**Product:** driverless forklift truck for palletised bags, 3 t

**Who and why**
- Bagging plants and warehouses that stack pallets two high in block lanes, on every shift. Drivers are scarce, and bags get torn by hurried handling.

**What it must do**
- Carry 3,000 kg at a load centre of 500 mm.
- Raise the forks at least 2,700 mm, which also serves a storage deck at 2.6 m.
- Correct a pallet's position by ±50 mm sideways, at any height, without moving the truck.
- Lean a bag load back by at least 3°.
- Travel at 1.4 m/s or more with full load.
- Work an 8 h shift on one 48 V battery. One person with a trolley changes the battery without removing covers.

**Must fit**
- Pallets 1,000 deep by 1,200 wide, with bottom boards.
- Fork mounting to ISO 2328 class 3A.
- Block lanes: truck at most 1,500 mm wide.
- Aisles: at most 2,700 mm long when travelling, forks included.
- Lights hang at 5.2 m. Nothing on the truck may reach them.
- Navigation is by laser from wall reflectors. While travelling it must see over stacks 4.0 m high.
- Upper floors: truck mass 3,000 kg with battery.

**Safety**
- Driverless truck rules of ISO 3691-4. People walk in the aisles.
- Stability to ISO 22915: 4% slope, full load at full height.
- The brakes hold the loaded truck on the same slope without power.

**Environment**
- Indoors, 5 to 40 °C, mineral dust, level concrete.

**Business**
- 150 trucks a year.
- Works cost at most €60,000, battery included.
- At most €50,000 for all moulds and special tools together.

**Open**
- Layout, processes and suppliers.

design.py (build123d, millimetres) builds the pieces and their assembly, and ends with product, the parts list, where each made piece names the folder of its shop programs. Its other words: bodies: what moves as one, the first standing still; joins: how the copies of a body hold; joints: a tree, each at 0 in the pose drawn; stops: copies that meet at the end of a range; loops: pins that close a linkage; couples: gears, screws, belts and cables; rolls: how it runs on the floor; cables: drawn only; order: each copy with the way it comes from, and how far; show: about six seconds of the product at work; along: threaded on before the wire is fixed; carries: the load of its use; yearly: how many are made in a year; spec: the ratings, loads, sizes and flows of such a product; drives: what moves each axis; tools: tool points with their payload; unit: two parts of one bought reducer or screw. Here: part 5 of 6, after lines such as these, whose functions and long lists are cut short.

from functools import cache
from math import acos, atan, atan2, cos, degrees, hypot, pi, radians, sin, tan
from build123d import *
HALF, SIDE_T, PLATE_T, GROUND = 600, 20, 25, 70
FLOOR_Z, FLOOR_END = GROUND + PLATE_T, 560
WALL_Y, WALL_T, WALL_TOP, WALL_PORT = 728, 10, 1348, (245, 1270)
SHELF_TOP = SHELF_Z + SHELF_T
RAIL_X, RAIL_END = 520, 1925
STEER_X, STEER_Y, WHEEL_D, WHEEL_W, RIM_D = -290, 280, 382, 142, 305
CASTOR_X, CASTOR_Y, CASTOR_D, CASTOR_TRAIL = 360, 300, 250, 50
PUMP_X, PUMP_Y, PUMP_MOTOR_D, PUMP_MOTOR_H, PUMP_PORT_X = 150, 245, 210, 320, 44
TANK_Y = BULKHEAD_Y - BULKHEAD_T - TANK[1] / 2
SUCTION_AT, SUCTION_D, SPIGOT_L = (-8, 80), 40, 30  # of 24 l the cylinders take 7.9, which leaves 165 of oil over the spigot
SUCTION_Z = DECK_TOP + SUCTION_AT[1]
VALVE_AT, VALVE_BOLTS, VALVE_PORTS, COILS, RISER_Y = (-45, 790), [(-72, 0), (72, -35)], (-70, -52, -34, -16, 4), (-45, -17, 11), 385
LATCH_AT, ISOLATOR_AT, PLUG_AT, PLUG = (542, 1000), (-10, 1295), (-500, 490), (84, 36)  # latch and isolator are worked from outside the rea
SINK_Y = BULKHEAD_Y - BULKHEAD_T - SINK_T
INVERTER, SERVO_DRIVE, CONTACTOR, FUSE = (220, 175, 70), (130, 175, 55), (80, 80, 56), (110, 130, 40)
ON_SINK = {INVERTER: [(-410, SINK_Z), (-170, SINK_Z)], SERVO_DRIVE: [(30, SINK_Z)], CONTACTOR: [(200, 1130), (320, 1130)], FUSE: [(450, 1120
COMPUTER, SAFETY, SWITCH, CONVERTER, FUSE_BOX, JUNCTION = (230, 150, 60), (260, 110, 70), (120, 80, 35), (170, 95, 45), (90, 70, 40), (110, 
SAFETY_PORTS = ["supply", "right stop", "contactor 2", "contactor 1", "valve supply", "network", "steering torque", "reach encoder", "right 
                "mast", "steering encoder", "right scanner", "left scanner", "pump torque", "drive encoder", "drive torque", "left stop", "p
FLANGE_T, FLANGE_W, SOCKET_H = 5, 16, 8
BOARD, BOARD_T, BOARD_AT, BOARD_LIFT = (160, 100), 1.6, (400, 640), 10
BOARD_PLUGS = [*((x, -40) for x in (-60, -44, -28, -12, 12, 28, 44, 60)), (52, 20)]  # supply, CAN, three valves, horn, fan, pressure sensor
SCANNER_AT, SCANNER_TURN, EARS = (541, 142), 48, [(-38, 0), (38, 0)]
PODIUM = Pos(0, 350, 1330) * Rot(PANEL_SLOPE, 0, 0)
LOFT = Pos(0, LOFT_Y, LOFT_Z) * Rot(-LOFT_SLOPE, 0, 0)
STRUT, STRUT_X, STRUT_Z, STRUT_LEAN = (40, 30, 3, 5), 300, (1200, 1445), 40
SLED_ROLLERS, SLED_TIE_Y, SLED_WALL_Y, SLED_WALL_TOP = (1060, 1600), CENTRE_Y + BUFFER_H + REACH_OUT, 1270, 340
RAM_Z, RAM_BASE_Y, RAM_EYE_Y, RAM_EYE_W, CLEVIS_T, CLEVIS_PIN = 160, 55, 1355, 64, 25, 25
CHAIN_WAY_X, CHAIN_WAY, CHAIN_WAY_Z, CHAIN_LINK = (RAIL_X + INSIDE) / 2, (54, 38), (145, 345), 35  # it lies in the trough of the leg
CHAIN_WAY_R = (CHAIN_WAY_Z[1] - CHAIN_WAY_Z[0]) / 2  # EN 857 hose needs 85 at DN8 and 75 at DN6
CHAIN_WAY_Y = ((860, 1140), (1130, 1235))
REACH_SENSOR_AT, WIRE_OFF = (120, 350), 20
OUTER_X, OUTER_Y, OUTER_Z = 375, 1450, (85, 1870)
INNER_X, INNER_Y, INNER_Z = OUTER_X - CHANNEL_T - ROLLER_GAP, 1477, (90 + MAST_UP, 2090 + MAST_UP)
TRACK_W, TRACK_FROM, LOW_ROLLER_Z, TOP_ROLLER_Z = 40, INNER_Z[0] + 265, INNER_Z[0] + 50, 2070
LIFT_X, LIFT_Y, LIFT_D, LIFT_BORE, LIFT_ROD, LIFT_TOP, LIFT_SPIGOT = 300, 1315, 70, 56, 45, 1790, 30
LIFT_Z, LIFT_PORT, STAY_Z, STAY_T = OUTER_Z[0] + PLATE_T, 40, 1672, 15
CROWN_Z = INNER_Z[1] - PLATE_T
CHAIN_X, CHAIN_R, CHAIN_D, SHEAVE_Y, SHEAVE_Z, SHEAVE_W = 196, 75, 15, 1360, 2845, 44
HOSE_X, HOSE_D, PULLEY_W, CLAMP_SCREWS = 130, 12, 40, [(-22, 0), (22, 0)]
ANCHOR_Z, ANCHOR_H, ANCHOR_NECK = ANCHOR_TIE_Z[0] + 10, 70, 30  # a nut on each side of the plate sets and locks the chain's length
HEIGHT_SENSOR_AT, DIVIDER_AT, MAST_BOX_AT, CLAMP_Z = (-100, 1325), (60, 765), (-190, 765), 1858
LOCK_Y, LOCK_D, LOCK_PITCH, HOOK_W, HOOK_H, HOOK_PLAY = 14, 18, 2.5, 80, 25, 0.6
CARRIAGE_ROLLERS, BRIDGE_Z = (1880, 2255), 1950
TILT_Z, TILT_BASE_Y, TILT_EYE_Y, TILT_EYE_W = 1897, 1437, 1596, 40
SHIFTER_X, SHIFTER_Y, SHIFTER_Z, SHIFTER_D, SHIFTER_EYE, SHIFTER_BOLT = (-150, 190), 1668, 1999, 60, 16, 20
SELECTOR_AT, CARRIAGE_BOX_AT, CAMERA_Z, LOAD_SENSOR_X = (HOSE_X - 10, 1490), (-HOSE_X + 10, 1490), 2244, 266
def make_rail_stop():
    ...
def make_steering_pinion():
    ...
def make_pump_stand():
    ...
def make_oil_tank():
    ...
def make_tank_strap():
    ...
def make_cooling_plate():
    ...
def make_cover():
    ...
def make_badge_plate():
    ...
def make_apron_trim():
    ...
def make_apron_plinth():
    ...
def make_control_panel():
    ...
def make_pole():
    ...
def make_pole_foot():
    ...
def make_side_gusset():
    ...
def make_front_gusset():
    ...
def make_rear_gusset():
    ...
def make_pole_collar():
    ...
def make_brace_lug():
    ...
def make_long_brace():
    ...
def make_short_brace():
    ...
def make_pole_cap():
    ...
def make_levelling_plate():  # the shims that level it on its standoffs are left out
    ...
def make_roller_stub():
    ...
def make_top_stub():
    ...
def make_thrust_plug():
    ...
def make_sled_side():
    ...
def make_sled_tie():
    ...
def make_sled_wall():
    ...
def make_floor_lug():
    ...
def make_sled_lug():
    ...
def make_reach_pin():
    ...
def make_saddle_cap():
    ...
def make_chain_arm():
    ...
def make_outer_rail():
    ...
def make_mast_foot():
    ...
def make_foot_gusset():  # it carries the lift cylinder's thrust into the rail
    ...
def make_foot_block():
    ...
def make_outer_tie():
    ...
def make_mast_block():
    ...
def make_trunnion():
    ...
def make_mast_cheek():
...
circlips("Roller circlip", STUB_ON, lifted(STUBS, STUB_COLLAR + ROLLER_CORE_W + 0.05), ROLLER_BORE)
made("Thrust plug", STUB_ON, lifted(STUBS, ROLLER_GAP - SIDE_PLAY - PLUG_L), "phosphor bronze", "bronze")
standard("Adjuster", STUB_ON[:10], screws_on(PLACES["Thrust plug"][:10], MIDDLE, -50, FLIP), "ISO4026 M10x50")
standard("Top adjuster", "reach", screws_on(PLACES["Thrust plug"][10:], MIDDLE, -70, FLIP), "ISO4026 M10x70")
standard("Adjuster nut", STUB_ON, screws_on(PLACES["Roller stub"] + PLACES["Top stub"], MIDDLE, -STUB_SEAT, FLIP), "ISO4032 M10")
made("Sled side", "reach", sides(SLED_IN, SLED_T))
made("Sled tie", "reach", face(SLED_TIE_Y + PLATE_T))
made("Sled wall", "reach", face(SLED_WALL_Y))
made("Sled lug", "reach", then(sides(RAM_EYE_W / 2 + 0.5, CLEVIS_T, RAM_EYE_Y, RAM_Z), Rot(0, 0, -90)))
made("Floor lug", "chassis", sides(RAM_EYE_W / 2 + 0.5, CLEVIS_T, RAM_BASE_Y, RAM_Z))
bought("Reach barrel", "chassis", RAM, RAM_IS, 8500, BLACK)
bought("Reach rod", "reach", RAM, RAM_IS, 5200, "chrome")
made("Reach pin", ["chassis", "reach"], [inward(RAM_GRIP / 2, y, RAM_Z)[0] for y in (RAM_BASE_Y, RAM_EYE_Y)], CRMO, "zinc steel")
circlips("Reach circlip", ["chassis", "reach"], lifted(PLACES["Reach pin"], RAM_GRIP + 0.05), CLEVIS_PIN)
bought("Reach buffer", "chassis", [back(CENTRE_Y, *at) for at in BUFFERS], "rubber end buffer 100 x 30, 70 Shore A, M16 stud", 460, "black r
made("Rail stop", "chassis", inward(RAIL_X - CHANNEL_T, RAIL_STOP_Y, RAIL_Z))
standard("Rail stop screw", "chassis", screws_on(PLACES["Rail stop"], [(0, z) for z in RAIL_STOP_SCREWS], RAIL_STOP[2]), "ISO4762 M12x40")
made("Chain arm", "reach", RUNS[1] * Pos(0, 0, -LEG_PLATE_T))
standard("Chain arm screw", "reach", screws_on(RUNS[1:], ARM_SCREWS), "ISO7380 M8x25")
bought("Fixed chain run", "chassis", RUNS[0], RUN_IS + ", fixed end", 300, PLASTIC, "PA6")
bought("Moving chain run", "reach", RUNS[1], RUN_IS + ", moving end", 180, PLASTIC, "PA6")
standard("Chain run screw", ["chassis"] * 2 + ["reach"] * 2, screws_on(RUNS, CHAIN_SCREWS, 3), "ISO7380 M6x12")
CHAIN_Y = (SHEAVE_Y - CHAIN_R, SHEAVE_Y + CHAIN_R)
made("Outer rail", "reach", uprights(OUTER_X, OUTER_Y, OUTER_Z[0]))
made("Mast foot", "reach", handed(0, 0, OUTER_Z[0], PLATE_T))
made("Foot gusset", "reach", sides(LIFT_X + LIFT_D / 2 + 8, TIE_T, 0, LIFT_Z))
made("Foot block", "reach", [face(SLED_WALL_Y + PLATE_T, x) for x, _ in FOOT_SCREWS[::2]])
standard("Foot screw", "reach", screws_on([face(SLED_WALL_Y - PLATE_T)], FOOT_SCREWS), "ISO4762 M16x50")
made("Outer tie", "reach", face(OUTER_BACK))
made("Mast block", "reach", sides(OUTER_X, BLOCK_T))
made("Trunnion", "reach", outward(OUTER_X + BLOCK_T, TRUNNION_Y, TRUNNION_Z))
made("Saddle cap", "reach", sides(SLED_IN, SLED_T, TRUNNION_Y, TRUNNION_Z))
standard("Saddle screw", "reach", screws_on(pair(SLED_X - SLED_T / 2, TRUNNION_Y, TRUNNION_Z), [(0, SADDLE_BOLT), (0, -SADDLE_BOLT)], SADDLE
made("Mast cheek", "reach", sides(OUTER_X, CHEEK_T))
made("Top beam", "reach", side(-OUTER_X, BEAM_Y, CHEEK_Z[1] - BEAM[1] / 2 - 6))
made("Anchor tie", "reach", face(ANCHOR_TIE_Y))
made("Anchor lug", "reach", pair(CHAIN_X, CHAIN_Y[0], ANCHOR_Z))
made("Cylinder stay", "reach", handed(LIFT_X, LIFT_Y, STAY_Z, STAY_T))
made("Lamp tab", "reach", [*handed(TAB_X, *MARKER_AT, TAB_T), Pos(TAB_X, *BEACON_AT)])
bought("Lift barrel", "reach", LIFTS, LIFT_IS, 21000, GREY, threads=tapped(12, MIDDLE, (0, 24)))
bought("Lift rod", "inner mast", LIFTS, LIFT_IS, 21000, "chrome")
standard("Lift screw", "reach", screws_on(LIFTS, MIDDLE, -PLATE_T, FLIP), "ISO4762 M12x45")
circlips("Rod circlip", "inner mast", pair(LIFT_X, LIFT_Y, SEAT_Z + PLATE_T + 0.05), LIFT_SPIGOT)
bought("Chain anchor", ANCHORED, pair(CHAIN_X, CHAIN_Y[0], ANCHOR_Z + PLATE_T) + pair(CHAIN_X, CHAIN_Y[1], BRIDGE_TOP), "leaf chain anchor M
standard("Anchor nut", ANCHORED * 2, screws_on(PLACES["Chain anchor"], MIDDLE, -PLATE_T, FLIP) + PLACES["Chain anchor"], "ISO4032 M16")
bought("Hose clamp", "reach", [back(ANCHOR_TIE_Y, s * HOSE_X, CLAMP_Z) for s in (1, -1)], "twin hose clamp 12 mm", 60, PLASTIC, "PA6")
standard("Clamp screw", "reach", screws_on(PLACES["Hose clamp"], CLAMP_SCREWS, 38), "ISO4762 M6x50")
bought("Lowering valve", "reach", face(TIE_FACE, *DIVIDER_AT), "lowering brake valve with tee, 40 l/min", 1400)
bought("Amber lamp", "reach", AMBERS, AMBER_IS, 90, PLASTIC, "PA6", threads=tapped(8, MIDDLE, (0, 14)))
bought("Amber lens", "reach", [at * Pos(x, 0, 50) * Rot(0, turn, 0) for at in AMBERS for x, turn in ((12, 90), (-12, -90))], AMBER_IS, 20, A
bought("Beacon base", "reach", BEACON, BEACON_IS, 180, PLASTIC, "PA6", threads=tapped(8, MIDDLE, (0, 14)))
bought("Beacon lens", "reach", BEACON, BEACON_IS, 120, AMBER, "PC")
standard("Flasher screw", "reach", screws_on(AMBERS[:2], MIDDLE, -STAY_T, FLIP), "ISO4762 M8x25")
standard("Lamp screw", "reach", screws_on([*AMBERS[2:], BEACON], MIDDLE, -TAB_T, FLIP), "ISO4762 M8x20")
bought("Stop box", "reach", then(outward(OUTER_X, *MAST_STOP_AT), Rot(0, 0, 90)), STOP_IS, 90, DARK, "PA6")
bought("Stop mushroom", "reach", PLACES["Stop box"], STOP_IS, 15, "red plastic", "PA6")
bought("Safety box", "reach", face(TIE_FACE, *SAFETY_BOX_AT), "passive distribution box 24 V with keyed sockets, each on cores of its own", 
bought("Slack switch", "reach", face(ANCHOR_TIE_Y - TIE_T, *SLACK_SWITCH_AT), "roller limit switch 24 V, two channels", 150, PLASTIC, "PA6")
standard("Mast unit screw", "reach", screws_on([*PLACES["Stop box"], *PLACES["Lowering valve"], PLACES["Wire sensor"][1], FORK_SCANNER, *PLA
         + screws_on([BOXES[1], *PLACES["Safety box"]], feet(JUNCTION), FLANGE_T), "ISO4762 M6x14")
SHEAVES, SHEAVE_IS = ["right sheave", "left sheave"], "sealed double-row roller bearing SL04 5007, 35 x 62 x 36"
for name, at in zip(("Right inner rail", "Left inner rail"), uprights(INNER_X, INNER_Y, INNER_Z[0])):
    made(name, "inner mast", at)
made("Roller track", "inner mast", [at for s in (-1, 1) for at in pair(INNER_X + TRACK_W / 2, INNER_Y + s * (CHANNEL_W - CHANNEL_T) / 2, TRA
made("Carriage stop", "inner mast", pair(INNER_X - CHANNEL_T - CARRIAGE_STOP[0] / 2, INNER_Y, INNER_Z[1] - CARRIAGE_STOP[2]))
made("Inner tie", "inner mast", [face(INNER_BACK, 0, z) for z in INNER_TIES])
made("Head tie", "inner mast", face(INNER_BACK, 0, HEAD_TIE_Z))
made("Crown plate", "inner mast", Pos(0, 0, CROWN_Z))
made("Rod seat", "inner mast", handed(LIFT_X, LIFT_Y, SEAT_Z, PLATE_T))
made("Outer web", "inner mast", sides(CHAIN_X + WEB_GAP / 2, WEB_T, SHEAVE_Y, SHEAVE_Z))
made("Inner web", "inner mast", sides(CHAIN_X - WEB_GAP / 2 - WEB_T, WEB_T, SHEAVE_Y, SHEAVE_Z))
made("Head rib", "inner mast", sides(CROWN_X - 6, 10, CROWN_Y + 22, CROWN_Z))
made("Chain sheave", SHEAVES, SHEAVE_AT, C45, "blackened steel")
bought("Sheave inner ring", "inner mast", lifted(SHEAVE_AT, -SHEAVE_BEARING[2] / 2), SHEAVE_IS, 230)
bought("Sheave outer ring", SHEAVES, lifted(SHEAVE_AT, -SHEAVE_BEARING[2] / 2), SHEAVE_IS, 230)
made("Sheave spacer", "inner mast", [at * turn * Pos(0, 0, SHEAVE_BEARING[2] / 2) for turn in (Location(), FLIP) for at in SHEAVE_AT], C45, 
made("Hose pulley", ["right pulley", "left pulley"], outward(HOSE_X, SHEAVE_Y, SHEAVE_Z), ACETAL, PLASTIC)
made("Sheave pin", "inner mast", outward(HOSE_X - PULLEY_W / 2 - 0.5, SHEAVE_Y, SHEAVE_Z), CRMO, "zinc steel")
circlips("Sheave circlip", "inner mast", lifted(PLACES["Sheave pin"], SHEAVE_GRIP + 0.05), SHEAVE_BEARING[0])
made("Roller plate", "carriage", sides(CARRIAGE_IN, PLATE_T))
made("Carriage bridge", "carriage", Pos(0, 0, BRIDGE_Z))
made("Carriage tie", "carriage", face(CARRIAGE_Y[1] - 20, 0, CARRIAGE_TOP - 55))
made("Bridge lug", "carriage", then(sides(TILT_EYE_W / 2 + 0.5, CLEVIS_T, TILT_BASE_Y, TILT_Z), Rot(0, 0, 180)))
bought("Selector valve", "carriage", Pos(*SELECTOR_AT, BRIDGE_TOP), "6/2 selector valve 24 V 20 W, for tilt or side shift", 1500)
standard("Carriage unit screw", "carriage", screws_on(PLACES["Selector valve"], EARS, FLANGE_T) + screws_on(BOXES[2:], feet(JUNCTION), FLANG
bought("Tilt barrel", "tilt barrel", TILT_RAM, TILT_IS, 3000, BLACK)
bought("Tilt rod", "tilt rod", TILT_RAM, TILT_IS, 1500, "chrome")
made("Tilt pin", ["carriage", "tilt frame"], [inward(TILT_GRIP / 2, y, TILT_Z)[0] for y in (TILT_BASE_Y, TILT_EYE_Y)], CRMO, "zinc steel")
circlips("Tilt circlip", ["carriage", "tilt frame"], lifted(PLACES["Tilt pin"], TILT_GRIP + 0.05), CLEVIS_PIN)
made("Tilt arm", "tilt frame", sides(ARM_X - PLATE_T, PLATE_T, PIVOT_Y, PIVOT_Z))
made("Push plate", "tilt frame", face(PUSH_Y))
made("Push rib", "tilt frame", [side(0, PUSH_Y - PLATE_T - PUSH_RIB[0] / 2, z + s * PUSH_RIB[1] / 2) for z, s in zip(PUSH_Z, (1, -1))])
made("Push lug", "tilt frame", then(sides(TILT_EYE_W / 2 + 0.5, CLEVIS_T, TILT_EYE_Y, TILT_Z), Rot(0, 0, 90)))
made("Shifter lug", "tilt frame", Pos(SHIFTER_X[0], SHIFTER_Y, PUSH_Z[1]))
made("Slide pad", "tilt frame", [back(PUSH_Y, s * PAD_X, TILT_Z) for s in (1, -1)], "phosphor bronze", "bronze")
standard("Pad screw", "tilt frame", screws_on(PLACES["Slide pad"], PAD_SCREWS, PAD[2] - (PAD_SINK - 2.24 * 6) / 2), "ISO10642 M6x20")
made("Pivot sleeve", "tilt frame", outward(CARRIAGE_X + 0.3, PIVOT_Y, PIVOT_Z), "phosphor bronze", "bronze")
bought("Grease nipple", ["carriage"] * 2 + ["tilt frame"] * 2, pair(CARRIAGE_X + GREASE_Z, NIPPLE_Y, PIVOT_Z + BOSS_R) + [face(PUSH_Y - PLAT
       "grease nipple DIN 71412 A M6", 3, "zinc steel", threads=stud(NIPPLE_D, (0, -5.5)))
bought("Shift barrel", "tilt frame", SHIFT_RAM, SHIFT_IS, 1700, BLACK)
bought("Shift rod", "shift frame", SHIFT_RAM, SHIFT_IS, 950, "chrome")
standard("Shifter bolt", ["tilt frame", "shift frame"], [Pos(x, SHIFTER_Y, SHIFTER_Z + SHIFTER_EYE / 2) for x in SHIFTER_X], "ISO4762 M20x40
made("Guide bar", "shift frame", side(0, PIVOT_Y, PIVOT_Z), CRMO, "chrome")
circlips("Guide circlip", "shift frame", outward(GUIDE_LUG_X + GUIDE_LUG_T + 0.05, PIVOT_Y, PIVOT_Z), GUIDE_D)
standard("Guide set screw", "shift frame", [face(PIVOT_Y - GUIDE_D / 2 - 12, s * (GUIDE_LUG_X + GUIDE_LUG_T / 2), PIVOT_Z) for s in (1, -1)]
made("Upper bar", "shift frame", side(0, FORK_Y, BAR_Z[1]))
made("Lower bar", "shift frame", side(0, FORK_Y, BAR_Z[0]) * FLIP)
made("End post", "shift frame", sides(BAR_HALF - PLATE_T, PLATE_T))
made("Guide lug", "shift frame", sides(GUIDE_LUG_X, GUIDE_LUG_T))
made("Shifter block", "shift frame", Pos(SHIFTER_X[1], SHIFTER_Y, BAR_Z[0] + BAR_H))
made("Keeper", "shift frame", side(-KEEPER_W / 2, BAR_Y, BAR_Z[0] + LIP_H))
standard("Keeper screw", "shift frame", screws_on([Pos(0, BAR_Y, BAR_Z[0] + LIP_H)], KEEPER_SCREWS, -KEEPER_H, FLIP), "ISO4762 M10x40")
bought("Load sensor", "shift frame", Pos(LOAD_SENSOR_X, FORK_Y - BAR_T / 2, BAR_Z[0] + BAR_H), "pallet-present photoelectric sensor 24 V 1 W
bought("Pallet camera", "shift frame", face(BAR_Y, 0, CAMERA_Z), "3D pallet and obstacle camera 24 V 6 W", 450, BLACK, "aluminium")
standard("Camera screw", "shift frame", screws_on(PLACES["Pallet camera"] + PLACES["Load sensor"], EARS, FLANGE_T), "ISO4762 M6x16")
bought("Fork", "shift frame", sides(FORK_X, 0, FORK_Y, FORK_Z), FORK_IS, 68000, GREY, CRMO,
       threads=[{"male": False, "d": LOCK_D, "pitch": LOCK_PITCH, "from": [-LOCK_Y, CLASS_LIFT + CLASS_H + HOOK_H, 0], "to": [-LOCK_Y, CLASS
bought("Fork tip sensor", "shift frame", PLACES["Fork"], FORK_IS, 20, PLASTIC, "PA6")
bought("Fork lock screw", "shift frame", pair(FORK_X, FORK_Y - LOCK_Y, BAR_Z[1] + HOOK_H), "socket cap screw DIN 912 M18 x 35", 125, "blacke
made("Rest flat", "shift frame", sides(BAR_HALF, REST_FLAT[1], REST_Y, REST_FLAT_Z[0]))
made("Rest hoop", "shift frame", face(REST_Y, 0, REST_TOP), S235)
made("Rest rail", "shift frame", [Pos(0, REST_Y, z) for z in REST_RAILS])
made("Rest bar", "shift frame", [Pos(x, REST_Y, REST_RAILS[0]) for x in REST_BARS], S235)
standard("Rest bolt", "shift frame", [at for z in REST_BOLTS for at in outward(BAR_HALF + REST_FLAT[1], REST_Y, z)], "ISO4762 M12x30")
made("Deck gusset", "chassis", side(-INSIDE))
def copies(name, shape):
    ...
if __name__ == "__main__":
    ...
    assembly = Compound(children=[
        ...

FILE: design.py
        *copies("Steering stator", make_steering_stator()),  # Steering stator
        *copies("Steering rotor", make_steering_rotor()),  # Steering rotor
        *copies("Steering shaft", make_steering_shaft()),  # Steering shaft
        *copies("Servo screw", make_cap_screw(8, 30)),  # Servo screw
        *copies("Steering pinion", make_steering_pinion()),  # Steering pinion
        *copies("Pinion key", make_pinion_key()),  # Pinion key
        *copies("Pinion washer", make_pinion_washer()),  # Pinion washer
        *copies("Pinion screw", make_cap_screw(10, 25)),  # Pinion screw
        *copies("Pump buffer", make_pump_buffer()),  # Pump buffer
        *copies("Pump stand", make_pump_stand()),  # Pump stand
        *copies("Stand screw", make_cap_screw(8, 16)),  # Stand screw
        *copies("Pump motor frame", make_pump_motor_frame()),  # Pump motor frame
        *copies("Pump stator", make_pump_stator()),  # Pump stator
        *copies("Pump rotor", make_pump_rotor()),  # Pump rotor
        *copies("Pump bearing", make_motor_bearing()),  # Pump bearing
        *copies("Pump motor screw", make_cap_screw(10, 18)),  # Pump motor screw
        *copies("Gear pump", make_gear_pump()),  # Gear pump
        *copies("Pump shaft", make_pump_shaft()),  # Pump shaft
        *copies("Pump screw", make_cap_screw(10, 25)),  # Pump screw
        *copies("Oil tank", make_oil_tank()),  # Oil tank
        *copies("Tank strap", make_tank_strap()),  # Tank strap
        *copies("Strap screw", make_cap_screw(6, 12)),  # Strap screw
        *copies("Return filter", make_return_filter()),  # Return filter
        *copies("Filler cap", make_filler_cap()),  # Filler cap
        *copies("Tank neck", make_tank_neck()),  # Tank neck
        *copies("Suction spigot", make_suction_spigot()),  # Suction spigot
        *copies("Valve block", make_valve_block()),  # Valve block
        *copies("Valve screw", make_cap_screw(8, 22)),  # Valve screw
        *copies("Cooling plate", make_cooling_plate()),  # Cooling plate
        *copies("Cooling plate screw", make_cap_screw(8, 20)),  # Cooling plate screw
        *copies("Inverter", make_inverter()),  # Inverter
        *copies("Steering drive", make_steering_drive()),  # Steering drive
        *copies("Contactor", make_contactor()),  # Contactor
        *copies("Fuse holder", make_fuse_holder()),  # Fuse holder
        *copies("Vehicle computer", make_vehicle_computer()),  # Vehicle computer
        *copies("Safety controller", make_safety_controller()),  # Safety controller
        *copies("Network switch", make_network_switch()),  # Network switch
        *copies("Converter", make_converter()),  # Converter
        *copies("Fuse box", make_fuse_box()),  # Fuse box
        *copies("Power unit screw", make_cap_screw(6, 14)),  # Power unit screw
        *copies("Control unit screw", make_cap_screw(6, 12)),  # Control unit screw
        *copies("Board spacer", make_board_spacer()),  # Board spacer
        *copies("Valve board", make_valve_board()),  # Valve board
        *copies("Board screw", make_cap_screw(3, 6)),  # Board screw
        *copies("Battery track", make_battery_track()),  # Battery track
        *copies("Track screw", make_cap_screw(8, 16)),  # Track screw
        *copies("Battery", make_battery()),  # Battery
        *copies("Battery buffer", make_battery_buffer()),  # Battery buffer
        *copies("Battery latch", make_battery_latch()),  # Battery latch
        *copies("Battery plug", make_battery_plug()),  # Battery plug
        *copies("Isolator", make_isolator()),  # Isolator
        *copies("Battery unit screw", make_cap_screw(6, 12)),  # Battery unit screw
        *copies("Scanner", make_scanner()),  # Scanner
        *copies("Fan", make_fan()),  # Fan
        *copies("Horn", make_horn()),  # Horn
        *copies("Wire sensor", make_wire_sensor()),  # Wire sensor
        *copies("Sensor screw", make_cap_screw(6, 16)),  # Sensor screw
        *copies("Stop button", make_stop_button()),  # Stop button
        *copies("Stop contacts", make_stop_contacts()),  # Stop contacts
        *copies("Cable gland", make_cable_gland()),  # Cable gland
        *copies("Contact edge", make_contact_edge()),  # Contact edge
        *copies("Cover", make_cover()),  # Cover
        *copies("Cover washer", make_cover_washer()),  # Cover washer
        *copies("Cover screw", make_button_screw(6, 16)),  # Cover screw
        *copies("Badge plate", make_badge_plate()),  # Badge plate
        *copies("Apron trim", make_apron_trim()),  # Apron trim
        *copies("Apron plinth", make_apron_plinth()),  # Apron plinth
        *copies("Control panel", make_control_panel()),  # Control panel
        *copies("Panel screw", make_button_screw(5, 16)),  # Panel screw
        *copies("Panel nut", make_nut(5)),  # Panel nut
        *copies("Display", make_display()),  # Display
        *copies("Display glass", make_display_glass()),  # Display glass
        *copies("Display screw", make_cap_screw(5, 10)),  # Display screw
        *copies("Mode button", make_push_button()),  # Mode button
        *copies("Start button", make_push_button()),  # Start button
        *copies("Halt button", make_push_button()),  # Halt button
        *copies("Reset button", make_push_button()),  # Reset button
        *copies("Key switch", make_key_switch()),  # Key switch
        *copies("Buzzer", make_buzzer()),  # Buzzer
        *copies("Button nut", make_button_nut()),  # Button nut
        *copies("Pole foot", make_pole_foot()),  # Pole foot
        *copies("Pole", make_pole()),  # Pole
        *copies("Side gusset", make_side_gusset()),  # Side gusset
        *copies("Front gusset", make_front_gusset()),  # Front gusset
        *copies("Rear gusset", make_rear_gusset()),  # Rear gusset
        *copies("Pole screw", make_cap_screw(8, 16)),  # Pole screw
        *copies("Pole collar", make_pole_collar()),  # Pole collar
        *copies("Collar screw", make_cap_screw(6, 8)),  # Collar screw
        *copies("Brace lug", make_brace_lug()),  # Brace lug
        *copies("Long brace", make_long_brace()),  # Long brace
        *copies("Short brace", make_short_brace()),  # Short brace
        *copies("Brace bolt", make_cap_screw(8, 20)),  # Brace bolt
        *copies("Brace nut", make_nut(8)),  # Brace nut
        *copies("Pole cap", make_pole_cap()),  # Pole cap
        *copies("Grommet", make_grommet()),  # Grommet
        *copies("Deck grommet", make_deck_grommet()),  # Deck grommet
        *copies("Platform grommet", make_platform_grommet()),  # Platform grommet
        *copies("Pole grommet", make_pole_grommet()),  # Pole grommet
        *copies("Cap grommet", make_cap_grommet()),  # Cap grommet
        *copies("Lidar spacer", make_lidar_spacer()),  # Lidar spacer
        *copies("Levelling plate", make_levelling_plate()),  # Levelling plate
        *copies("Levelling screw", make_cap_screw(6, 16)),  # Levelling screw
        *copies("Lidar", make_lidar()),  # Lidar
        *copies("Lidar window", make_lidar_window()),  # Lidar window
        *copies("Lidar lid", make_lidar_lid()),  # Lidar lid
        *copies("Lidar screw", make_cap_screw(6, 14)),  # Lidar screw
        *copies("Line projector", make_line_projector()),  # Line projector
        *copies("Line lens", make_line_lens()),  # Line lens
        *copies("Spot projector", make_spot_projector()),  # Spot projector
        *copies("Spot lens", make_spot_lens()),  # Spot lens
        *copies("Projector screw", make_cap_screw(8, 16)),  # Projector screw
        *copies("Aerial", make_aerial()),  # Aerial
        *copies("Junction box", make_junction_box()),  # Junction box
        *copies("Loft box screw", make_cap_screw(6, 12)),  # Loft box screw
        *copies("Roller stub", make_roller_stub()),  # Roller stub
        *copies("Top stub", make_top_stub()),  # Top stub
        *copies("Roller core", make_roller_core()),  # Roller core
        *copies("Roller", make_roller()),  # Roller
        *copies("Roller circlip", make_circlip(45)),  # Roller circlip
        *copies("Thrust plug", make_thrust_plug()),  # Thrust plug
        *copies("Adjuster", make_set_screw(10, 50)),  # Adjuster
        *copies("Top adjuster", make_set_screw(10, 70)),  # Top adjuster
        *copies("Adjuster nut", make_nut(10)),  # Adjuster nut
        *copies("Sled side", make_sled_side()),  # Sled side
        *copies("Sled tie", make_sled_tie()),  # Sled tie
        *copies("Sled wall", make_sled_wall()),  # Sled wall
        *copies("Sled lug", make_sled_lug()),  # Sled lug
        *copies("Floor lug", make_floor_lug()),  # Floor lug
        *copies("Reach barrel", make_reach_barrel()),  # Reach barrel
        *copies("Reach rod", make_reach_rod()),  # Reach rod
        *copies("Reach pin", make_reach_pin()),  # Reach pin
        *copies("Reach circlip", make_circlip(25)),  # Reach circlip
        *copies("Reach buffer", make_reach_buffer()),  # Reach buffer
        *copies("Rail stop", make_rail_stop()),  # Rail stop
        *copies("Rail stop screw", make_cap_screw(12, 40)),  # Rail stop screw
        *copies("Chain arm", make_chain_arm()),  # Chain arm
        *copies("Chain arm screw", make_button_screw(8, 25)),  # Chain arm screw
        *copies("Fixed chain run", make_fixed_chain_run()),  # Fixed chain run
        *copies("Moving chain run", make_moving_chain_run()),  # Moving chain run
        *copies("Chain run screw", make_button_screw(6, 12)),  # Chain run screw
        *copies("Outer rail", make_outer_rail()),  # Outer rail
        *copies("Mast foot", make_mast_foot()),  # Mast foot
        *copies("Foot gusset", make_foot_gusset()),  # Foot gusset
        *copies("Foot block", make_foot_block()),  # Foot block
        *copies("Foot screw", make_cap_screw(16, 50)),  # Foot screw
        *copies("Outer tie", make_outer_tie()),  # Outer tie
        *copies("Mast block", make_mast_block()),  # Mast block
        *copies("Trunnion", make_trunnion()),  # Trunnion
        *copies("Saddle cap", make_saddle_cap()),  # Saddle cap
        *copies("Saddle screw", make_cap_screw(12, 45)),  # Saddle screw
        *copies("Mast cheek", make_mast_cheek()),  # Mast cheek
        *copies("Top beam", make_top_beam()),  # Top beam
        *copies("Anchor tie", make_anchor_tie()),  # Anchor tie
        *copies("Anchor lug", make_anchor_lug()),  # Anchor lug
        *copies("Cylinder stay", make_cylinder_stay()),  # Cylinder stay
        *copies("Lamp tab", make_lamp_tab()),  # Lamp tab
        *copies("Lift barrel", make_lift_barrel()),  # Lift barrel
        *copies("Lift rod", make_lift_rod()),  # Lift rod
        *copies("Lift screw", make_cap_screw(12, 45)),  # Lift screw
        *copies("Rod circlip", make_circlip(30)),  # Rod circlip
        *copies("Chain anchor", make_chain_anchor()),  # Chain anchor
        *copies("Anchor nut", make_nut(16)),  # Anchor nut
        *copies("Hose clamp", make_hose_clamp()),  # Hose clamp
        *copies("Clamp screw", make_cap_screw(6, 50)),  # Clamp screw
        *copies("Lowering valve", make_lowering_valve()),  # Lowering valve
        *copies("Amber lamp", make_amber_lamp()),  # Amber lamp
        *copies("Amber lens", make_amber_lens()),  # Amber lens
        *copies("Beacon base", make_beacon_base()),  # Beacon base
        *copies("Beacon lens", make_beacon_lens()),  # Beacon lens
        *copies("Flasher screw", make_cap_screw(8, 25)),  # Flasher screw
        *copies("Lamp screw", make_cap_screw(8, 20)),  # Lamp screw
        *copies("Stop box", make_stop_box()),  # Stop box
        *copies("Stop mushroom", make_stop_mushroom()),  # Stop mushroom
        *copies("Safety box", make_junction_box()),  # Safety box
        *copies("Slack switch", make_slack_switch()),  # Slack switch
        *copies("Mast unit screw", make_cap_screw(6, 14)),  # Mast unit screw
        *copies("Right inner rail", make_right_inner_rail()),  # Right inner rail
        *copies("Left inner rail", make_left_inner_rail()),  # Left inner rail
        *copies("Roller track", make_roller_track()),  # Roller track
        *copies("Carriage stop", make_carriage_stop()),  # Carriage stop
        *copies("Inner tie", make_inner_tie()),  # Inner tie
        *copies("Head tie", make_head_tie()),  # Head tie
        *copies("Crown plate", make_crown_plate()),  # Crown plate
        *copies("Rod seat", make_rod_seat()),  # Rod seat
        *copies("Outer web", make_outer_web()),  # Outer web
        *copies("Inner web", make_inner_web()),  # Inner web
        *copies("Head rib", make_head_rib()),  # Head rib
        *copies("Chain sheave", make_chain_sheave()),  # Chain sheave
        *copies("Sheave inner ring", make_sheave_inner_ring()),  # Sheave inner ring
        *copies("Sheave outer ring", make_sheave_outer_ring()),  # Sheave outer ring
        *copies("Sheave spacer", make_sheave_spacer()),  # Sheave spacer
        *copies("Hose pulley", make_hose_pulley()),  # Hose pulley
        *copies("Sheave pin", make_sheave_pin()),  # Sheave pin
        *copies("Sheave circlip", make_circlip(35)),  # Sheave circlip
        *copies("Roller plate", make_roller_plate()),  # Roller plate
        *copies("Carriage bridge", make_carriage_bridge()),  # Carriage bridge
        *copies("Carriage tie", make_carriage_tie()),  # Carriage tie
        *copies("Bridge lug", make_bridge_lug()),  # Bridge lug
        *copies("Selector valve", make_selector_valve()),  # Selector valve
        *copies("Carriage unit screw", make_cap_screw(6, 16)),  # Carriage unit screw
        *copies("Tilt barrel", make_tilt_barrel()),  # Tilt barrel
        *copies("Tilt rod", make_tilt_rod()),  # Tilt rod
        *copies("Tilt pin", make_tilt_pin()),  # Tilt pin
        *copies("Tilt circlip", make_circlip(25)),  # Tilt circlip
        *copies("Tilt arm", make_tilt_arm()),  # Tilt arm
        *copies("Push plate", make_push_plate()),  # Push plate
        *copies("Push rib", make_push_rib()),  # Push rib
        *copies("Push lug", make_push_lug()),  # Push lug
        *copies("Shifter lug", make_shifter_lug()),  # Shifter lug
        *copies("Slide pad", make_slide_pad()),  # Slide pad
        *copies("Pad screw", make_sunk_screw(6, 20)),  # Pad screw
        *copies("Pivot sleeve", make_pivot_sleeve()),  # Pivot sleeve
        *copies("Grease nipple", make_grease_nipple()),  # Grease nipple
        *copies("Shift barrel", make_shift_barrel()),  # Shift barrel
        *copies("Shift rod", make_shift_rod()),  # Shift rod
        *copies("Shifter bolt", make_cap_screw(20, 40)),  # Shifter bolt
        *copies("Guide bar", make_guide_bar()),  # Guide bar
        *copies("Guide circlip", make_circlip(60)),  # Guide circlip
        *copies("Guide set screw", make_set_screw(8, 12)),  # Guide set screw
        *copies("Upper bar", make_upper_bar()),  # Upper bar
        *copies("Lower bar", make_lower_bar()),  # Lower bar
        *copies("End post", make_end_post()),  # End post
        *copies("Guide lug", make_guide_lug()),  # Guide lug
        *copies("Shifter block", make_shifter_block()),  # Shifter block
        *copies("Keeper", make_keeper()),  # Keeper
        *copies("Keeper screw", make_cap_screw(10, 40)),  # Keeper screw
        *copies("Load sensor", make_load_sensor()),  # Load sensor
        *copies("Pallet camera", make_pallet_camera()),  # Pallet camera
        *copies("Camera screw", make_cap_screw(6, 16)),  # Camera screw
        *copies("Fork", make_fork()),  # Fork
        *copies("Fork tip sensor", make_fork_tip_sensor()),  # Fork tip sensor
        *copies("Fork lock screw", make_cap_screw(LOCK_D, 35)),  # Fork lock screw
        *copies("Rest flat", make_rest_flat()),  # Rest flat
        *copies("Rest hoop", make_rest_hoop()),  # Rest hoop
        *copies("Rest rail", make_rest_rail()),  # Rest rail
        *copies("Rest bar", make_rest_bar()),  # Rest bar
        *copies("Rest bolt", make_cap_screw(12, 30)),  # Rest bolt
    ])


# ======== Joins
def joined(kind, name, *others):
    """Each copy to its counterpart: right to right and left to left, or all to a single one."""
    ones = every(name) if name in PLACES else [name]
    lists = [every(other) if other in PLACES else [other] for other in others]
    return [[ones[k % len(ones)], twos[k % len(twos)], kind] for twos in lists for k in range(max(len(ones), len(twos)))]


def some(name, *numbers):
    return [f"{name}-{k}" for k in numbers]


INNER_RAILS = ["Right inner rail-1", "Left inner rail-1"]
WELDS = [  # MAG fillet welds
    ("Side plate", "Floor plate", "Centre plate", "Drive deck", "Battery tray", "Bulkhead", "Rear wall", "Shelf", "Skirt", "Leg plate", "Leg keel", "Wheel hood", "Hood ramp", "Cover lug", "Stop plate", "Scanner plate"),
    ("Side plate-2", "Battery stop", "Corner weight"), ("Corner weight-1", "Floor plate", "Centre plate", "Corner weight-2"), ("Apron", "Scanner plate"), ("Bulkhead", "Battery guide-1"), ("Rear wall", "Battery guide-2"),
    ("Floor plate", "Centre plate", "Apron", "Skirt", "Floor lug", "Reach rail", "Leg keel", "Frame weight"), ("Centre plate", "Frame weight"),
    ("Reach rail", "Centre plate", "Leg plate", "Leg keel", "Wheel axle", "Hood ramp"),
    ("Deck gusset", "Drive deck", "Side plate-2", "Corner weight-2"),
    ("Battery tray", "Centre plate", "Rear wall", "Post"), ("Bulkhead", "Drive deck", "Shelf"), ("Rear wall", "Shelf", "Post", "Strut foot"),
    ("Post cap", "Post", "Hoop"), ("Hoop", "Platform", "Brace shelf"), ("Strut", "Strut foot", "Platform"),
    ("Pole", "Pole foot", "Side gusset", "Front gusset", "Rear gusset", "Pole cap"), ("Pole foot", "Side gusset", "Front gusset", "Rear gusset"),
    *zip(every("Brace lug"), [*some("Pole collar", 1, 1, 2), *every("Brace shelf"), "Platform"]),
    ("Sled side", "Sled tie", "Sled wall"), ("Sled wall", "Sled lug"),
    *zip(every("Roller stub"), every("Sled side") * 2 + INNER_RAILS + every("Roller plate") * 2),
    ("Outer rail", "Mast foot", "Foot gusset", "Outer tie", "Mast block", "Mast cheek", "Cylinder stay", "Lamp tab"), ("Mast foot", "Foot block", "Foot gusset"), ("Mast block", "Trunnion"),
    ("Mast cheek", "Top beam", "Anchor tie", "Top stub"), ("Anchor tie", "Anchor lug"),
    *zip(every("Roller track") + every("Carriage stop"), INNER_RAILS * 3), *((rail, "Inner tie", "Head tie", "Crown plate") for rail in INNER_RAILS),
    ("Rod seat", "Head tie", "Outer web", "Head rib"), ("Crown plate", "Outer web", "Inner web", "Head rib"),
    ("Roller plate", "Carriage bridge", "Carriage tie"), ("Carriage bridge", "Bridge lug"), ("Push plate", "Tilt arm", "Push lug", "Push rib", "Shifter lug"),
    ("Upper bar", "End post", "Guide lug"), ("Lower bar", "End post", "Guide lug", "Shifter block"),
    ("Rest flat", "Rest hoop", "Rest rail-1", "Rest rail-2"), ("Rest bar", "Rest hoop", "Rest rail-1", "Rest rail-2")]
JOINS = [*(join for names in WELDS for join in joined("weld", *names)),
         *joined("weld", "Oil tank", "Suction spigot", "Tank neck"),  # spin welded
         *joined("press", "Wheel hub", "Load tyre", "Wheel outer ring"), *joined("press", "Chain sheave", "Sheave outer ring"), *joined("press", "Pivot sleeve", "Tilt arm"),
         *joined("rests", "Battery", "Battery track"),
         *joined("glue", "Badge plate", "Cover"), *joined("glue", "Apron", "Apron trim", "Apron plinth"), *joined("glue", "Contact edge", "Skirt")]  # acrylic tape

# ======== Order of assembly; screws and plain nuts in metal are set with medium thread-locker
UP, DOWN, RIGHT, LEFT, FORKS, NOSE = [0, 0, 1], [0, 0, -1], [1, 0, 0], [-1, 0, 0], [0, 1, 0], [0, -1, 0]


def named(names):
    return [copy for name in names for copy in (every(name) if name in PLACES else [name])]


def place(copy):
    name, _, number = copy.rpartition("-")
    return PLACES[name][int(number) - 1]


def along(at, way=1, axis="z_axis"):
    return [round(way * v, 6) + 0.0 for v in getattr(at, axis).direction]


def unit(way, travel, *names):
    """The parts of one bought unit, or a group, in one step."""
    return [{"put": named(names), "from": way, "travel": travel}]


def put(way, travel, *names):
    return [step for name in names for step in unit(way, travel, name)]


def axial(travel, *names, way=1):
    """Each copy comes along its own axis."""
    steps = {}
    for k, name in enumerate(names):
        for copy in named([name]):
            steps.setdefault((k, *along(place(copy), way)), []).append(copy)
    return [{"put": batch, "from": list(key[1:]), "travel": travel} for key, batch in steps.items()]


def singly(travel, *names):
    return axial(travel, *named(names))


def via(names, *moves):
    """It leaves its place by these straight moves."""
    return [{"put": named([names]), "path": [list(move) for move in moves]}]


def sideways(travel, *names, way=1):
    return [step for copy in named(names) for step in unit(RIGHT if way * place(copy).position.X > 0 else LEFT, travel, copy)]


def group(name, *steps):
    return [{"group": name, "steps": [step for batch in steps for step in batch]}]


def rollers(*numbers):
    adjusters = named(["Adjuster", "Top adjuster"])
    return [step for k in numbers for step in unit(along(STUBS[k - 1]), 50, f"Roller core-{k}", f"Roller-{k}") + axial(20, f"Roller circlip-{k}", f"Thrust plug-{k}") + axial(75, adjusters[k - 1], f"Adjuster nut-{k}")]


def anchors(*numbers):
    return [step for k in numbers for step in group(f"anchor {k}", put(UP, 0, f"Chain anchor-{k}"), put(DOWN, 65, f"Anchor nut-{k + 4}")) + put(UP, 60, f"@anchor {k}") + put(DOWN, 30, f"Anchor nut-{k}")]


def load_wheel(k, out, inn):
    near, far = ([f"Wheel inner ring-{n}", f"Wheel outer ring-{n}"] for n in (k, k + 2))
    brake = unit(out, 160, f"Wheel brake-{k}", f"Wheel brake disc-{k}") + unit(inn, 80, *some("Wheel brake screw", *range(4 * k - 3, 4 * k + 1)))
    return brake + group(WHEELS[k - 1], put(UP, 0, f"Wheel hub-{k}"), put(inn, 140, f"Load tyre-{k}"), unit(inn, 50, *near), put(out, 110, f"Wheel spacer-{k}"), unit(out, 60, *far)) + put(out, 160, "@" + WHEELS[k - 1])

def sheave(k, out, inn):
    steps = put(UP, 0, f"Chain sheave-{k}"), unit(out, 50, f"Sheave inner ring-{k}", f"Sheave outer ring-{k}"), put(out, 20, f"Sheave spacer-{k}"), put(inn, 20, f"Sheave spacer-{k + 2}")
    return group(SHEAVES[k - 1], *steps) + put(NOSE, 200, "@" + SHEAVES[k - 1], f"Hose pulley-{k}") + put(inn, 145, f"Sheave pin-{k}") + put(out, 15, f"Sheave circlip-{k}")


SLOPE = along(LOFT)
ORDER = [
    # the frame is welded and painted first
    put(UP, 0, "Floor plate"), put(UP, 400, "Centre plate", "Frame weight", "Corner weight-1", "Corner weight-2", "Floor lug", "Apron", "Scanner plate", "Reach rail"), put(DOWN, 50, "Leg keel"), axial(30, "Wheel axle"), sideways(100, "Leg plate", "Side plate"),
    put(UP, 1000, "Battery tray", "Deck gusset", "Drive deck", "Bulkhead", "Battery guide-1", "Rear wall", "Battery guide-2", "Shelf"), put(DOWN, 100, "Skirt"),
    sideways(250, "Wheel hood", "Cover lug", "Stop plate", "Battery stop"), put(UP, 150, "Hood ramp"),
    put(FORKS, 150, "Post", "Strut foot"), put(UP, 450, "Strut", "Post cap"), put(SLOPE, 200, "Hoop", "Platform", "Brace shelf", *some("Brace lug", 4, 5, 6)),
    # drive, reach cylinder and running gear
    *(via(f"Scanner-{k}", (0, 0, -2), (x - s * SCANNER_AT[0], y - SCANNER_AT[1], 0), (0, 0, -200)) for k, s, x, y in ((1, 1, CASTOR_X, CASTOR_Y), (2, -1, STEER_X, STEER_Y))),
    singly(150, *some("Sensor screw", 1, 2, 3, 4)),
    group("drive unit", put(UP, 0, "Drive carrier"), unit(DOWN, 60, "Slewing race", "Slewing gear"), axial(70, "Race screw"),
          unit(DOWN, 80, "Gear case", "Input pinion", "Bevel shaft", "Wheel shaft", "Shaft bearing", "Shaft seal"), axial(45, "Case screw"),
          unit(UP, 100, "Steering reducer", "Steering stator", "Steering rotor", "Steering shaft"), axial(40, "Servo screw"), put(along(PINION, 1, "x_axis"), 20, "Pinion key"),
          put(DOWN, 60, "Steering pinion", "Pinion washer", "Pinion screw"), unit(RIGHT, 200, "Drive rim", "Drive tyre"), axial(45, "Wheel bolt"),
          unit(UP, 150, "Traction frame", "Traction stator", "Traction rotor", "Traction bearing", "Brake", "Brake disc", "Motor encoder"), axial(45, "Motor screw")),
    put(DOWN, 1000, "@drive unit"), singly(400, "Carrier bolt"), singly(60, "Fan", "Horn", "Wire sensor-1", *every("Sensor screw")[4:], "Reach buffer"),
    unit(FORKS, 1900, "Reach barrel", "Reach rod"), via("Reach pin-1", (130, 0, 0), (0, 0, 220), (0, -300, 0)), put(LEFT, 15, "Reach circlip-1"),
    put(NOSE, 500, "Ballast"), axial(60, "Ballast bolt"), unit(DOWN, 400, "Castor plate", "Castor fork", "Castor wheel"), axial(40, "Castor bolt"),
    load_wheel(1, RIGHT, LEFT), load_wheel(2, LEFT, RIGHT), axial(40, "Axle nut", "Wheel cover", "Wheel cover screw"),
    # hydraulics and power electronics
    via("Valve block", (0, -5, 0), (200, 0, 0), (0, -450, 0)), via("Valve screw", (0, -30, 0), (0, 0, 170), (0, -400, 0)),
    group("tank", put(UP, 0, "Oil tank"), axial(320, "Suction spigot", "Tank neck", "Return filter", "Filler cap")), via("@tank", (0, 0, 2), (0, -450, 0)), put(NOSE, 450, "Tank strap"), singly(60, "Strap screw", "Pump buffer"),
    group("pump unit", put(UP, 0, "Pump stand"), unit(UP, 50, "Pump motor frame", "Pump stator", "Pump rotor", "Pump bearing"), axial(30, "Pump motor screw"), unit(DOWN, 200, "Gear pump", "Pump shaft"), axial(150, "Pump screw")),
    via("@pump unit", (0, 0, 5), (0, -450, 0)), singly(540, "Stand screw"),
    group("power panel", put(NOSE, 60, "Cooling plate", "Inverter", "Steering drive", "Contactor", "Fuse holder", "Power unit screw")),
    via("@power panel", (0, -3, 0), (0, 0, 120), (0, -450, 0)), put(NOSE, 400, "Cooling plate screw"),
    # reach carriage
    put(UP, 250, "Fixed chain run"), unit(UP, 250, *some("Chain run screw", 1, 2)),
    group("reach carriage", put(UP, 0, "Sled wall"), put(FORKS, 100, "Sled lug"), sideways(50, "Sled side"), put(NOSE, 100, "Sled tie"), sideways(30, *some("Roller stub", 1, 2, 3, 4)), rollers(1, 2, 3, 4)),
    put(FORKS, 950, "@reach carriage"), put(RIGHT, 130, "Reach pin-2"), put(LEFT, 15, "Reach circlip-2"), axial(50, "Rail stop", "Rail stop screw", "Chain arm", "Chain arm screw"), put(UP, 200, "Moving chain run"), unit(UP, 30, *some("Chain run screw", 3, 4)),
    # outer mast
    group("outer mast", put(UP, 0, "Outer tie"), put(FORKS, 200, "Outer rail"), put(NOSE, 150, "Mast foot", "Foot gusset", "Foot block", "Cylinder stay"), sideways(60, "Mast block", "Trunnion", "Mast cheek", "Lamp tab"),
          axial(30, "Top stub"), put(NOSE, 200, "Anchor tie", "Top beam"), put(FORKS, 300, "Anchor lug"), rollers(11, 12),
          anchors(1, 2), axial(60, "Hose clamp", "Clamp screw", "Lowering valve", "Junction box-2", "Safety box", "Slack switch", "Wire sensor-2", "Scanner-3"),
          *(unit(way, 30, f"Stop box-{k}", f"Stop mushroom-{k}") for k, way in ((1, RIGHT), (2, LEFT))), singly(30, "Mast unit screw"),
          *(unit(UP, 2100, f"Lift barrel-{k}", f"Lift rod-{k}") for k in (1, 2)), axial(55, "Lift screw"),
          *(unit(RIGHT if k % 2 else LEFT, 100, f"Amber lamp-{k}", *some("Amber lens", 2 * k - 1, 2 * k)) for k in (1, 2, 3, 4)), unit(RIGHT, 100, "Beacon base", "Beacon lens"), axial(35, "Flasher screw", "Lamp screw")),
    put(UP, 500, "@outer mast"), axial(60, "Foot screw"), put(UP, 60, "Saddle cap"), singly(60, "Saddle screw"),
    # inner mast: its low rollers enter between the outer rails' ends and the top rollers
    group("inner mast", put(UP, 0, "Head tie"), put(FORKS, 200, *INNER_RAILS), put(UP, 50, "Carriage stop"), put(NOSE, 150, "Inner tie", "Rod seat", "Crown plate", "Outer web", "Inner web", "Head rib"),
          sideways(50, "Roller track", *some("Roller stub", 5, 6)), rollers(5, 6), sheave(1, RIGHT, LEFT), sheave(2, LEFT, RIGHT)),
    via("@inner mast", (0, 0, OUTER_Z[1] + 62 - LOW_ROLLER_Z), (0, 300, 0)), axial(15, "Rod circlip"),
    # fork carriage
    group("fork carriage", put(UP, 0, "Carriage bridge"), put(DOWN, 100, "Bridge lug"), sideways(50, "Roller plate"), put(UP, 150, "Carriage tie"), sideways(30, *some("Roller stub", 7, 8, 9, 10)),
          rollers(7, 8, 9, 10), anchors(3, 4), axial(60, "Selector valve", "Junction box-3", "Carriage unit screw"),
          unit(DOWN, 120, "Tilt barrel", "Tilt rod"), put(RIGHT, 105, "Tilt pin-1"), put(LEFT, 15, "Tilt circlip-1"),
          group("tilt frame", put(UP, 0, "Push plate"), put(NOSE, 150, "Tilt arm", "Push lug", "Push rib"), put(UP, 30, "Shifter lug"), axial(30, "Slide pad", "Pad screw", *some("Grease nipple", 3, 4))),
          put(FORKS, 200, "@tilt frame"), axial(70, "Pivot sleeve", *some("Grease nipple", 1, 2)), put(RIGHT, 105, "Tilt pin-2"), put(LEFT, 15, "Tilt circlip-2"),
          group("shift frame", put(UP, 0, "Lower bar"), put(UP, 50, "Guide lug", "End post", "Shifter block", "Upper bar"), axial(30, "Pallet camera"), put(FORKS, 60, "Load sensor"), axial(30, "Camera screw")),
          put(FORKS, 200, "@shift frame"), put(RIGHT, 800, "Guide bar"), axial(20, "Guide circlip", "Guide set screw"), unit(FORKS, 100, "Shift barrel", "Shift rod"), axial(55, "Shifter bolt"),
          put(DOWN, 50, "Keeper", "Keeper screw")),
    via("@fork carriage", (0, 0, INNER_Z[0] - 65 - CARRIAGE_ROLLERS[1]), (0, 600, 0)),
    *(unit(way, 200, f"Fork-{k}", f"Fork tip sensor-{k}") for k, way in ((1, RIGHT), (2, LEFT))), axial(60, "Fork lock screw"),
    group("backrest", put(UP, 0, "Rest hoop"), sideways(30, "Rest flat"), put(FORKS, 60, "Rest rail"), put(DOWN, 900, "Rest bar")), put(UP, 400, "@backrest"), axial(40, "Rest bolt"),
    # battery and controls
    via("Battery track", (0, 0, 30), (1250, 0, 0)), via("Track screw", (0, 0, 60), (1250, 0, 0)), put(RIGHT, 1250, "Battery buffer", "Battery"), axial(100, "Battery latch", "Battery plug"),
    axial(60, "Stop button", "Cable gland"), *(via(f"Stop contacts-{k}", (x, 0, 0), (0, 0, 200)) for k, x in ((1, -30), (2, 30))),
    put(UP, 100, "Vehicle computer", "Safety controller", "Network switch", "Converter", "Fuse box", "Control unit screw", "Board spacer", "Valve board", "Board screw"), axial(100, "Isolator", "Battery unit screw"),
    axial(35, "Grommet", "Deck grommet", "Platform grommet", way=-1), put(DOWN, 100, "Contact edge"), put(NOSE, 100, "Apron trim", "Apron plinth"),
    # lamps, pole and cover
    unit(along(HUNG[0]), 30, "Line projector-1", "Line lens-1"), unit(along(HUNG[1]), 30, "Spot projector", "Spot lens"), *(unit(SLOPE, 60, f"Line projector-{k}", f"Line lens-{k}") for k in (2, 3)),
    axial(30, "Projector screw", "Aerial", "Junction box-1", "Loft box screw"),
    group("pole", put(UP, 0, "Pole foot"), put(UP, 50, "Pole"), put(UP, 2600, "Side gusset", "Front gusset", "Rear gusset", "Pole collar-2", "Pole collar-1"), axial(60, *some("Brace lug", 1, 2, 3), "Pole cap", "Collar screw", "Lidar spacer"), put(UP, 20, "Cap grommet"),
          group("lidar", put(UP, 0, "Levelling plate"), unit(UP, 20, "Lidar", "Lidar window", "Lidar lid"), axial(25, "Lidar screw")), put(UP, 30, "@lidar", "Levelling screw")),
    put(UP, 400, "@pole"), axial(25, "Pole screw"), axial(25, "Pole grommet", way=-1),

    *(via(copy, along(lug, 25 if "bolt" in copy else 10), (*along(lug, 800, "y_axis")[:2], 500)) for lug, copy in zip(PLACES["Brace lug"][:3] * 3, named(["Long brace", "Short brace", "Brace bolt"]))), singly(25, "Brace nut"),
    group("cover", put(UP, 0, "Cover"), put(NOSE, 50, "Badge plate"),
          axial(50, "Control panel", "Panel screw", "Panel nut"), unit(along(PODIUM), 50, "Display", "Display glass"),
          axial(50, "Display screw", "Mode button", "Start button", "Halt button", "Reset button", "Key switch", "Buzzer", "Button nut")),
    put(NOSE, 900, "@cover"), axial(20, "Cover washer", "Cover screw")]


# ======== Chains, hoses and cables
CABLES, BEND = [], 3.02
PLUS, MINUS, PHASE, SIGNAL, HOSE = "red rubber", "black rubber", "orange rubber", "grey rubber", "black rubber"
POWER_D, LEAD_D, TRUNK_D, FEED_D = 14, 5, 10, 16
HOSE_BEND, HOSE_RAMP = {FEED_D: 85, HOSE_D: 75}, 85  # least bend radii of EN 857 hose, DN8 and DN6
TRAY_LANE, SLACK_LANE, DOWN_Y, CROSS_Y, CROSS_Z, TURN_Y, MAST_LOW = 1270, 1315, 305, 482, 362, 1035, 405


def cable(d, finish, *way):
    """Straight runs, and bends of three diameters or a hose's least radius. A link's name in the way carries the points after it; a number is another radius."""
    marks, body, radius = [], "chassis", 0
    for item in way:
        if isinstance(item, str):
            body, radius = item, 0
        elif isinstance(item, (int, float)):
            radius = item
        else:
            marks.append((body, Vector(item), radius or HOSE_BEND.get(d, BEND * d)))
    through = []
    for k, (body, at, radius) in enumerate(marks):
        come = (at - marks[k - 1][1] if k else marks[1][1] - at).normalized()
        go = (marks[k + 1][1] - at).normalized() if k + 1 < len(marks) else come
        half = radians(come.get_angle(go)) / 2
        bend = [(at, come)] if half < 0.01 else [(at - come * radius * tan(half), come), (at + (go - come).normalized() * radius * (1 / cos(half) - 1), come + go), (at + go * radius * tan(half), go)]
        for point, heading in bend:
            if not through or (point - Vector(through[-1][1])).length > 0.5:
                through.append([body, [round(v, 2) for v in point], [round(v, 4) for v in heading.normalized()]])
    CABLES.append({"d": d, "finish": finish, "through": through})


def on(at, *points):
    at = place(at) if isinstance(at, str) else at
    return [tuple((at * Pos(*point)).position) for point in points]


def port(copy, size, k, out):
    """A unit's terminal, and the point that lies out from it."""
    x, y = terminals(size)[k]
    return on(copy, (x, y, size[2] + SOCKET_H), (x, y, size[2] + SOCKET_H + out))


def sink_port(copy, size, k, y=DOWN_Y):
    return port(copy, size, k, SINK_Y - size[2] - SOCKET_H - y)


def shelf_port(size, k, z=TRAY_LANE):
    copy = {COMPUTER: "Vehicle computer-1", SAFETY: "Safety controller-1", SWITCH: "Network switch-1", CONVERTER: "Converter-1", FUSE_BOX: "Fuse box-1"}[size]
    return port(copy, size, k, z - SHELF_TOP - size[2] - SOCKET_H)


def safety_port(name, z=TRAY_LANE):
    return shelf_port(SAFETY, SAFETY_PORTS.index(name), z)


def board_port(k):
    return on("Valve board-1", (*BOARD_PLUGS[k], BOARD_T), (*BOARD_PLUGS[k], TRAY_LANE - SHELF_TOP - BOARD_LIFT))


def link(d, finish, start, *way):
    """A cable from one terminal to another, which is the last of the way."""
    cable(d, finish, *start, *way[:-1], *reversed(way[-1]))


def loom(start, lane, *way):
    """A lead from the shelf: forward into its lane, and along that to where its way goes on."""
    x, y = (way[0] if len(way) > 1 else way[0][-1])[0], 440 + 6 * lane
    link(LEAD_D, SIGNAL, start, *([(start[1][0], y, TRAY_LANE), (x, y, TRAY_LANE)] if abs(x - start[1][0]) > 32 else []), *way)


def to_sink(start, lane, *terminal):
    end = sink_port(*terminal)
    loom(start, lane, (*end[1][:2], TRAY_LANE), end)


def onto(centre, radius, start):
    """From start, straight onto a round housing."""
    return [start, tuple(Vector(centre) + (Vector(start) - Vector(centre)).normalized() * radius)]


def drag_chain(riser, lane, layer, level, x, y):
    """Down through the deck, across to the right leg, through the drag chain and on to the foot of the mast."""
    z, lane, cross, radius = CROSS_Z + 18 * level, CHAIN_WAY_X + lane, CROSS_Y - layer, CHAIN_WAY_R + layer
    low, high, loop = *((sum(CHAIN_WAY_Z) + CHAIN_WAY[1]) / 2 + s * radius for s in (-1, 1)), CHAIN_WAY_Y[1][1] + radius
    return [(*riser, z + HOSE_RAMP), (riser[0], cross, z), (lane, cross, z), (lane, cross, low), (lane, FLOOR_END + 100, low),
            "reach", radius, (lane, loop, low), (lane, loop, high), "reach", (lane, TURN_Y, high), (x, TURN_Y, MAST_LOW), (x, y, MAST_LOW - 20)]


def into_leg(k, s, y):
    """Down through the deck, behind the centre plate to the right or left rail, and over that into the leg."""
    x, row = 22 + 8 * (k % 2), RISER_Y - 22 - 6 * (k // 2)
    return [(50, DOWN_Y + 5 * k, TRAY_LANE), (50, DOWN_Y + 5 * k, 970), (x, row, 880), (x, row, 276), (x, y, 276), (s * (RAIL_X + 3.5), y, 276)]


def slack(y):
    """A bight that lets the cover be drawn 350 forward before its plugs are pulled."""
    return [(-440, y + 40, SLACK_LANE), (-440, y, SLACK_LANE), (-178, y, SLACK_LANE)]


def over_sheave(x):
    return ["inner mast", CHAIN_R, *((x, y, SHEAVE_Z + CHAIN_R) for y in CHAIN_Y), "carriage"]


def up_strut(k):
    """Out through the rear wall and up beside the right strut."""
    x, z = WALL_PORT[0] + 7 * (k % 2) - 3.5, WALL_PORT[1] - 6 * (k // 2)
    return [(x, 690, z), (x, 775, z), (STRUT_X - 26 - 6 * k, 775, 1410), (STRUT_X - 26 - 6 * k, 530, 1700)]


for x in (s * CHAIN_X + row * CHAIN_D / 2 for s in (1, -1) for row in (1, -1)):
    cable(CHAIN_D, "blackened steel", "reach", (x, CHAIN_Y[0], ANCHOR_Z + PLATE_T + ANCHOR_H), *over_sheave(x), (x, CHAIN_Y[1], BRIDGE_TOP + ANCHOR_H))
REACH_WIRE, HEIGHT_WIRE = (on(copy, (0, -WIRE_OFF, 68))[0] for copy in every("Wire sensor"))
cable(1, "steel", REACH_WIRE, "reach", (REACH_WIRE[0], SLED_WALL_Y - PLATE_T, REACH_WIRE[2]))
cable(1, "steel", "reach", HEIGHT_WIRE, "inner mast", (*HEIGHT_WIRE[:2], CROWN_Z))

OUTLETS = [(x, RISER_Y, VALVE_AT[1] - 68) for x in VALVE_PORTS]
cable(46, HOSE, *on("Suction spigot-1", (0, 0, SPIGOT_L)), (PUMP_X + PUMP_PORT_X, TANK_Y + SUCTION_AT[0], SUCTION_Z))
cable(FEED_D, HOSE, (PUMP_X - PUMP_PORT_X, PUMP_Y - 24, SUCTION_Z), (20, PUMP_Y - 24, SUCTION_Z), (0, PUMP_Y + 15, VALVE_AT[1]), *on("Valve block-1", (-VALVE_AT[0], 0, 62)))
cable(FEED_D, HOSE, *on("Valve block-1", (45, 70, 20), (45, 140, 20)), *on("Return filter-1", (-190, -260, 26), (-190, 0, 26), (-42, 0, 26)))
for outlet, y in zip(OUTLETS, (475, 440)):
    cable(HOSE_D, HOSE, outlet, (*outlet[:2], 340), (0, y, 280), (0, y, RAM_Z + 52))
cable(FEED_D, HOSE, OUTLETS[4], *drag_chain(OUTLETS[4][:2], 13, 0, 4, DIVIDER_AT[0], 1330), (DIVIDER_AT[0], 1330, DIVIDER_AT[1] - 25))
for s in (1, -1):
    cable(HOSE_D, HOSE, "reach", *((x, LIFT_Y, z) for x, z in ((DIVIDER_AT[0] + 27 * s, DIVIDER_AT[1]), (DIVIDER_AT[0] + 110 * s, DIVIDER_AT[1]), (DIVIDER_AT[0] + 110 * s, 620), (170 * s, 480),
                                                              (170 * s, LIFT_Z + LIFT_PORT), ((LIFT_X - LIFT_D / 2) * s, LIFT_Z + LIFT_PORT))))
for k, s in enumerate((-1, 1)):
    x, low, y = HOSE_X + s * 6.5, LIFT_X + 58 + s * 7, CHAIN_Y[0]
    cable(HOSE_D, HOSE, OUTLETS[2 + k], *drag_chain(OUTLETS[2 + k][:2], 13 * k - 15, -6, 2 + k, low, y), (low, y, 1380), (low, y - 32, 1540 + s * 7), (x + 50, y - 32, 1560 + s * 7),
          (x, y, 1700), (x, y, CLAMP_Z), *over_sheave(x), (x, CHAIN_Y[1], 2150), (x, 1470, 2080), (x, 1470, BRIDGE_TOP + 55))
    x, y = SELECTOR_AT[0] - 14 * k, 1478 + 38 * k
    cable(8, HOSE, "carriage", (x, SELECTOR_AT[1] + 28, SHIFTER_Z), (x, 1565, SHIFTER_Z), (x, 1565, TILT_Z), "tilt barrel", (x, y, TILT_Z), (47.5, y, TILT_Z))
    x, y = (-95, 55)[k], SELECTOR_AT[1] + 12 * s
    cable(8, HOSE, "carriage", (SELECTOR_AT[0] - 27, y, SHIFTER_Z), (30 * s, y, SHIFTER_Z), (x, 1585, SHIFTER_Z + 30), "tilt frame", (x, SHIFTER_Y - SHIFTER_D / 2, SHIFTER_Z))

# ---- 48 V
PLUG_PLUS, PLUG_MINUS = (on("Battery plug-1", (x, 0, 12), (x, 0, z - SHELF_TOP)) for x, z in ((9, ISOLATOR_AT[1]), (-9, 1240)))
ISOLATOR_IN, ISOLATOR_OUT = (on("Isolator-1", (x, 0, 70 + SOCKET_H), (x, 0, WALL_Y - WALL_T - y)) for x, y in ((-15, PLUG_PLUS[0][1]), (15, 565)))
link(POWER_D, PLUS, PLUG_PLUS, ISOLATOR_IN)
link(POWER_D, PLUS, ISOLATOR_OUT, (ON_SINK[FUSE][0][0], *ISOLATOR_OUT[1][1:]), (ON_SINK[FUSE][0][0], DOWN_Y, TRAY_LANE), sink_port("Fuse holder-1", FUSE, 0))
link(POWER_D, PLUS, sink_port("Fuse holder-1", FUSE, 1, 290), sink_port("Contactor-2", CONTACTOR, 2, 290))
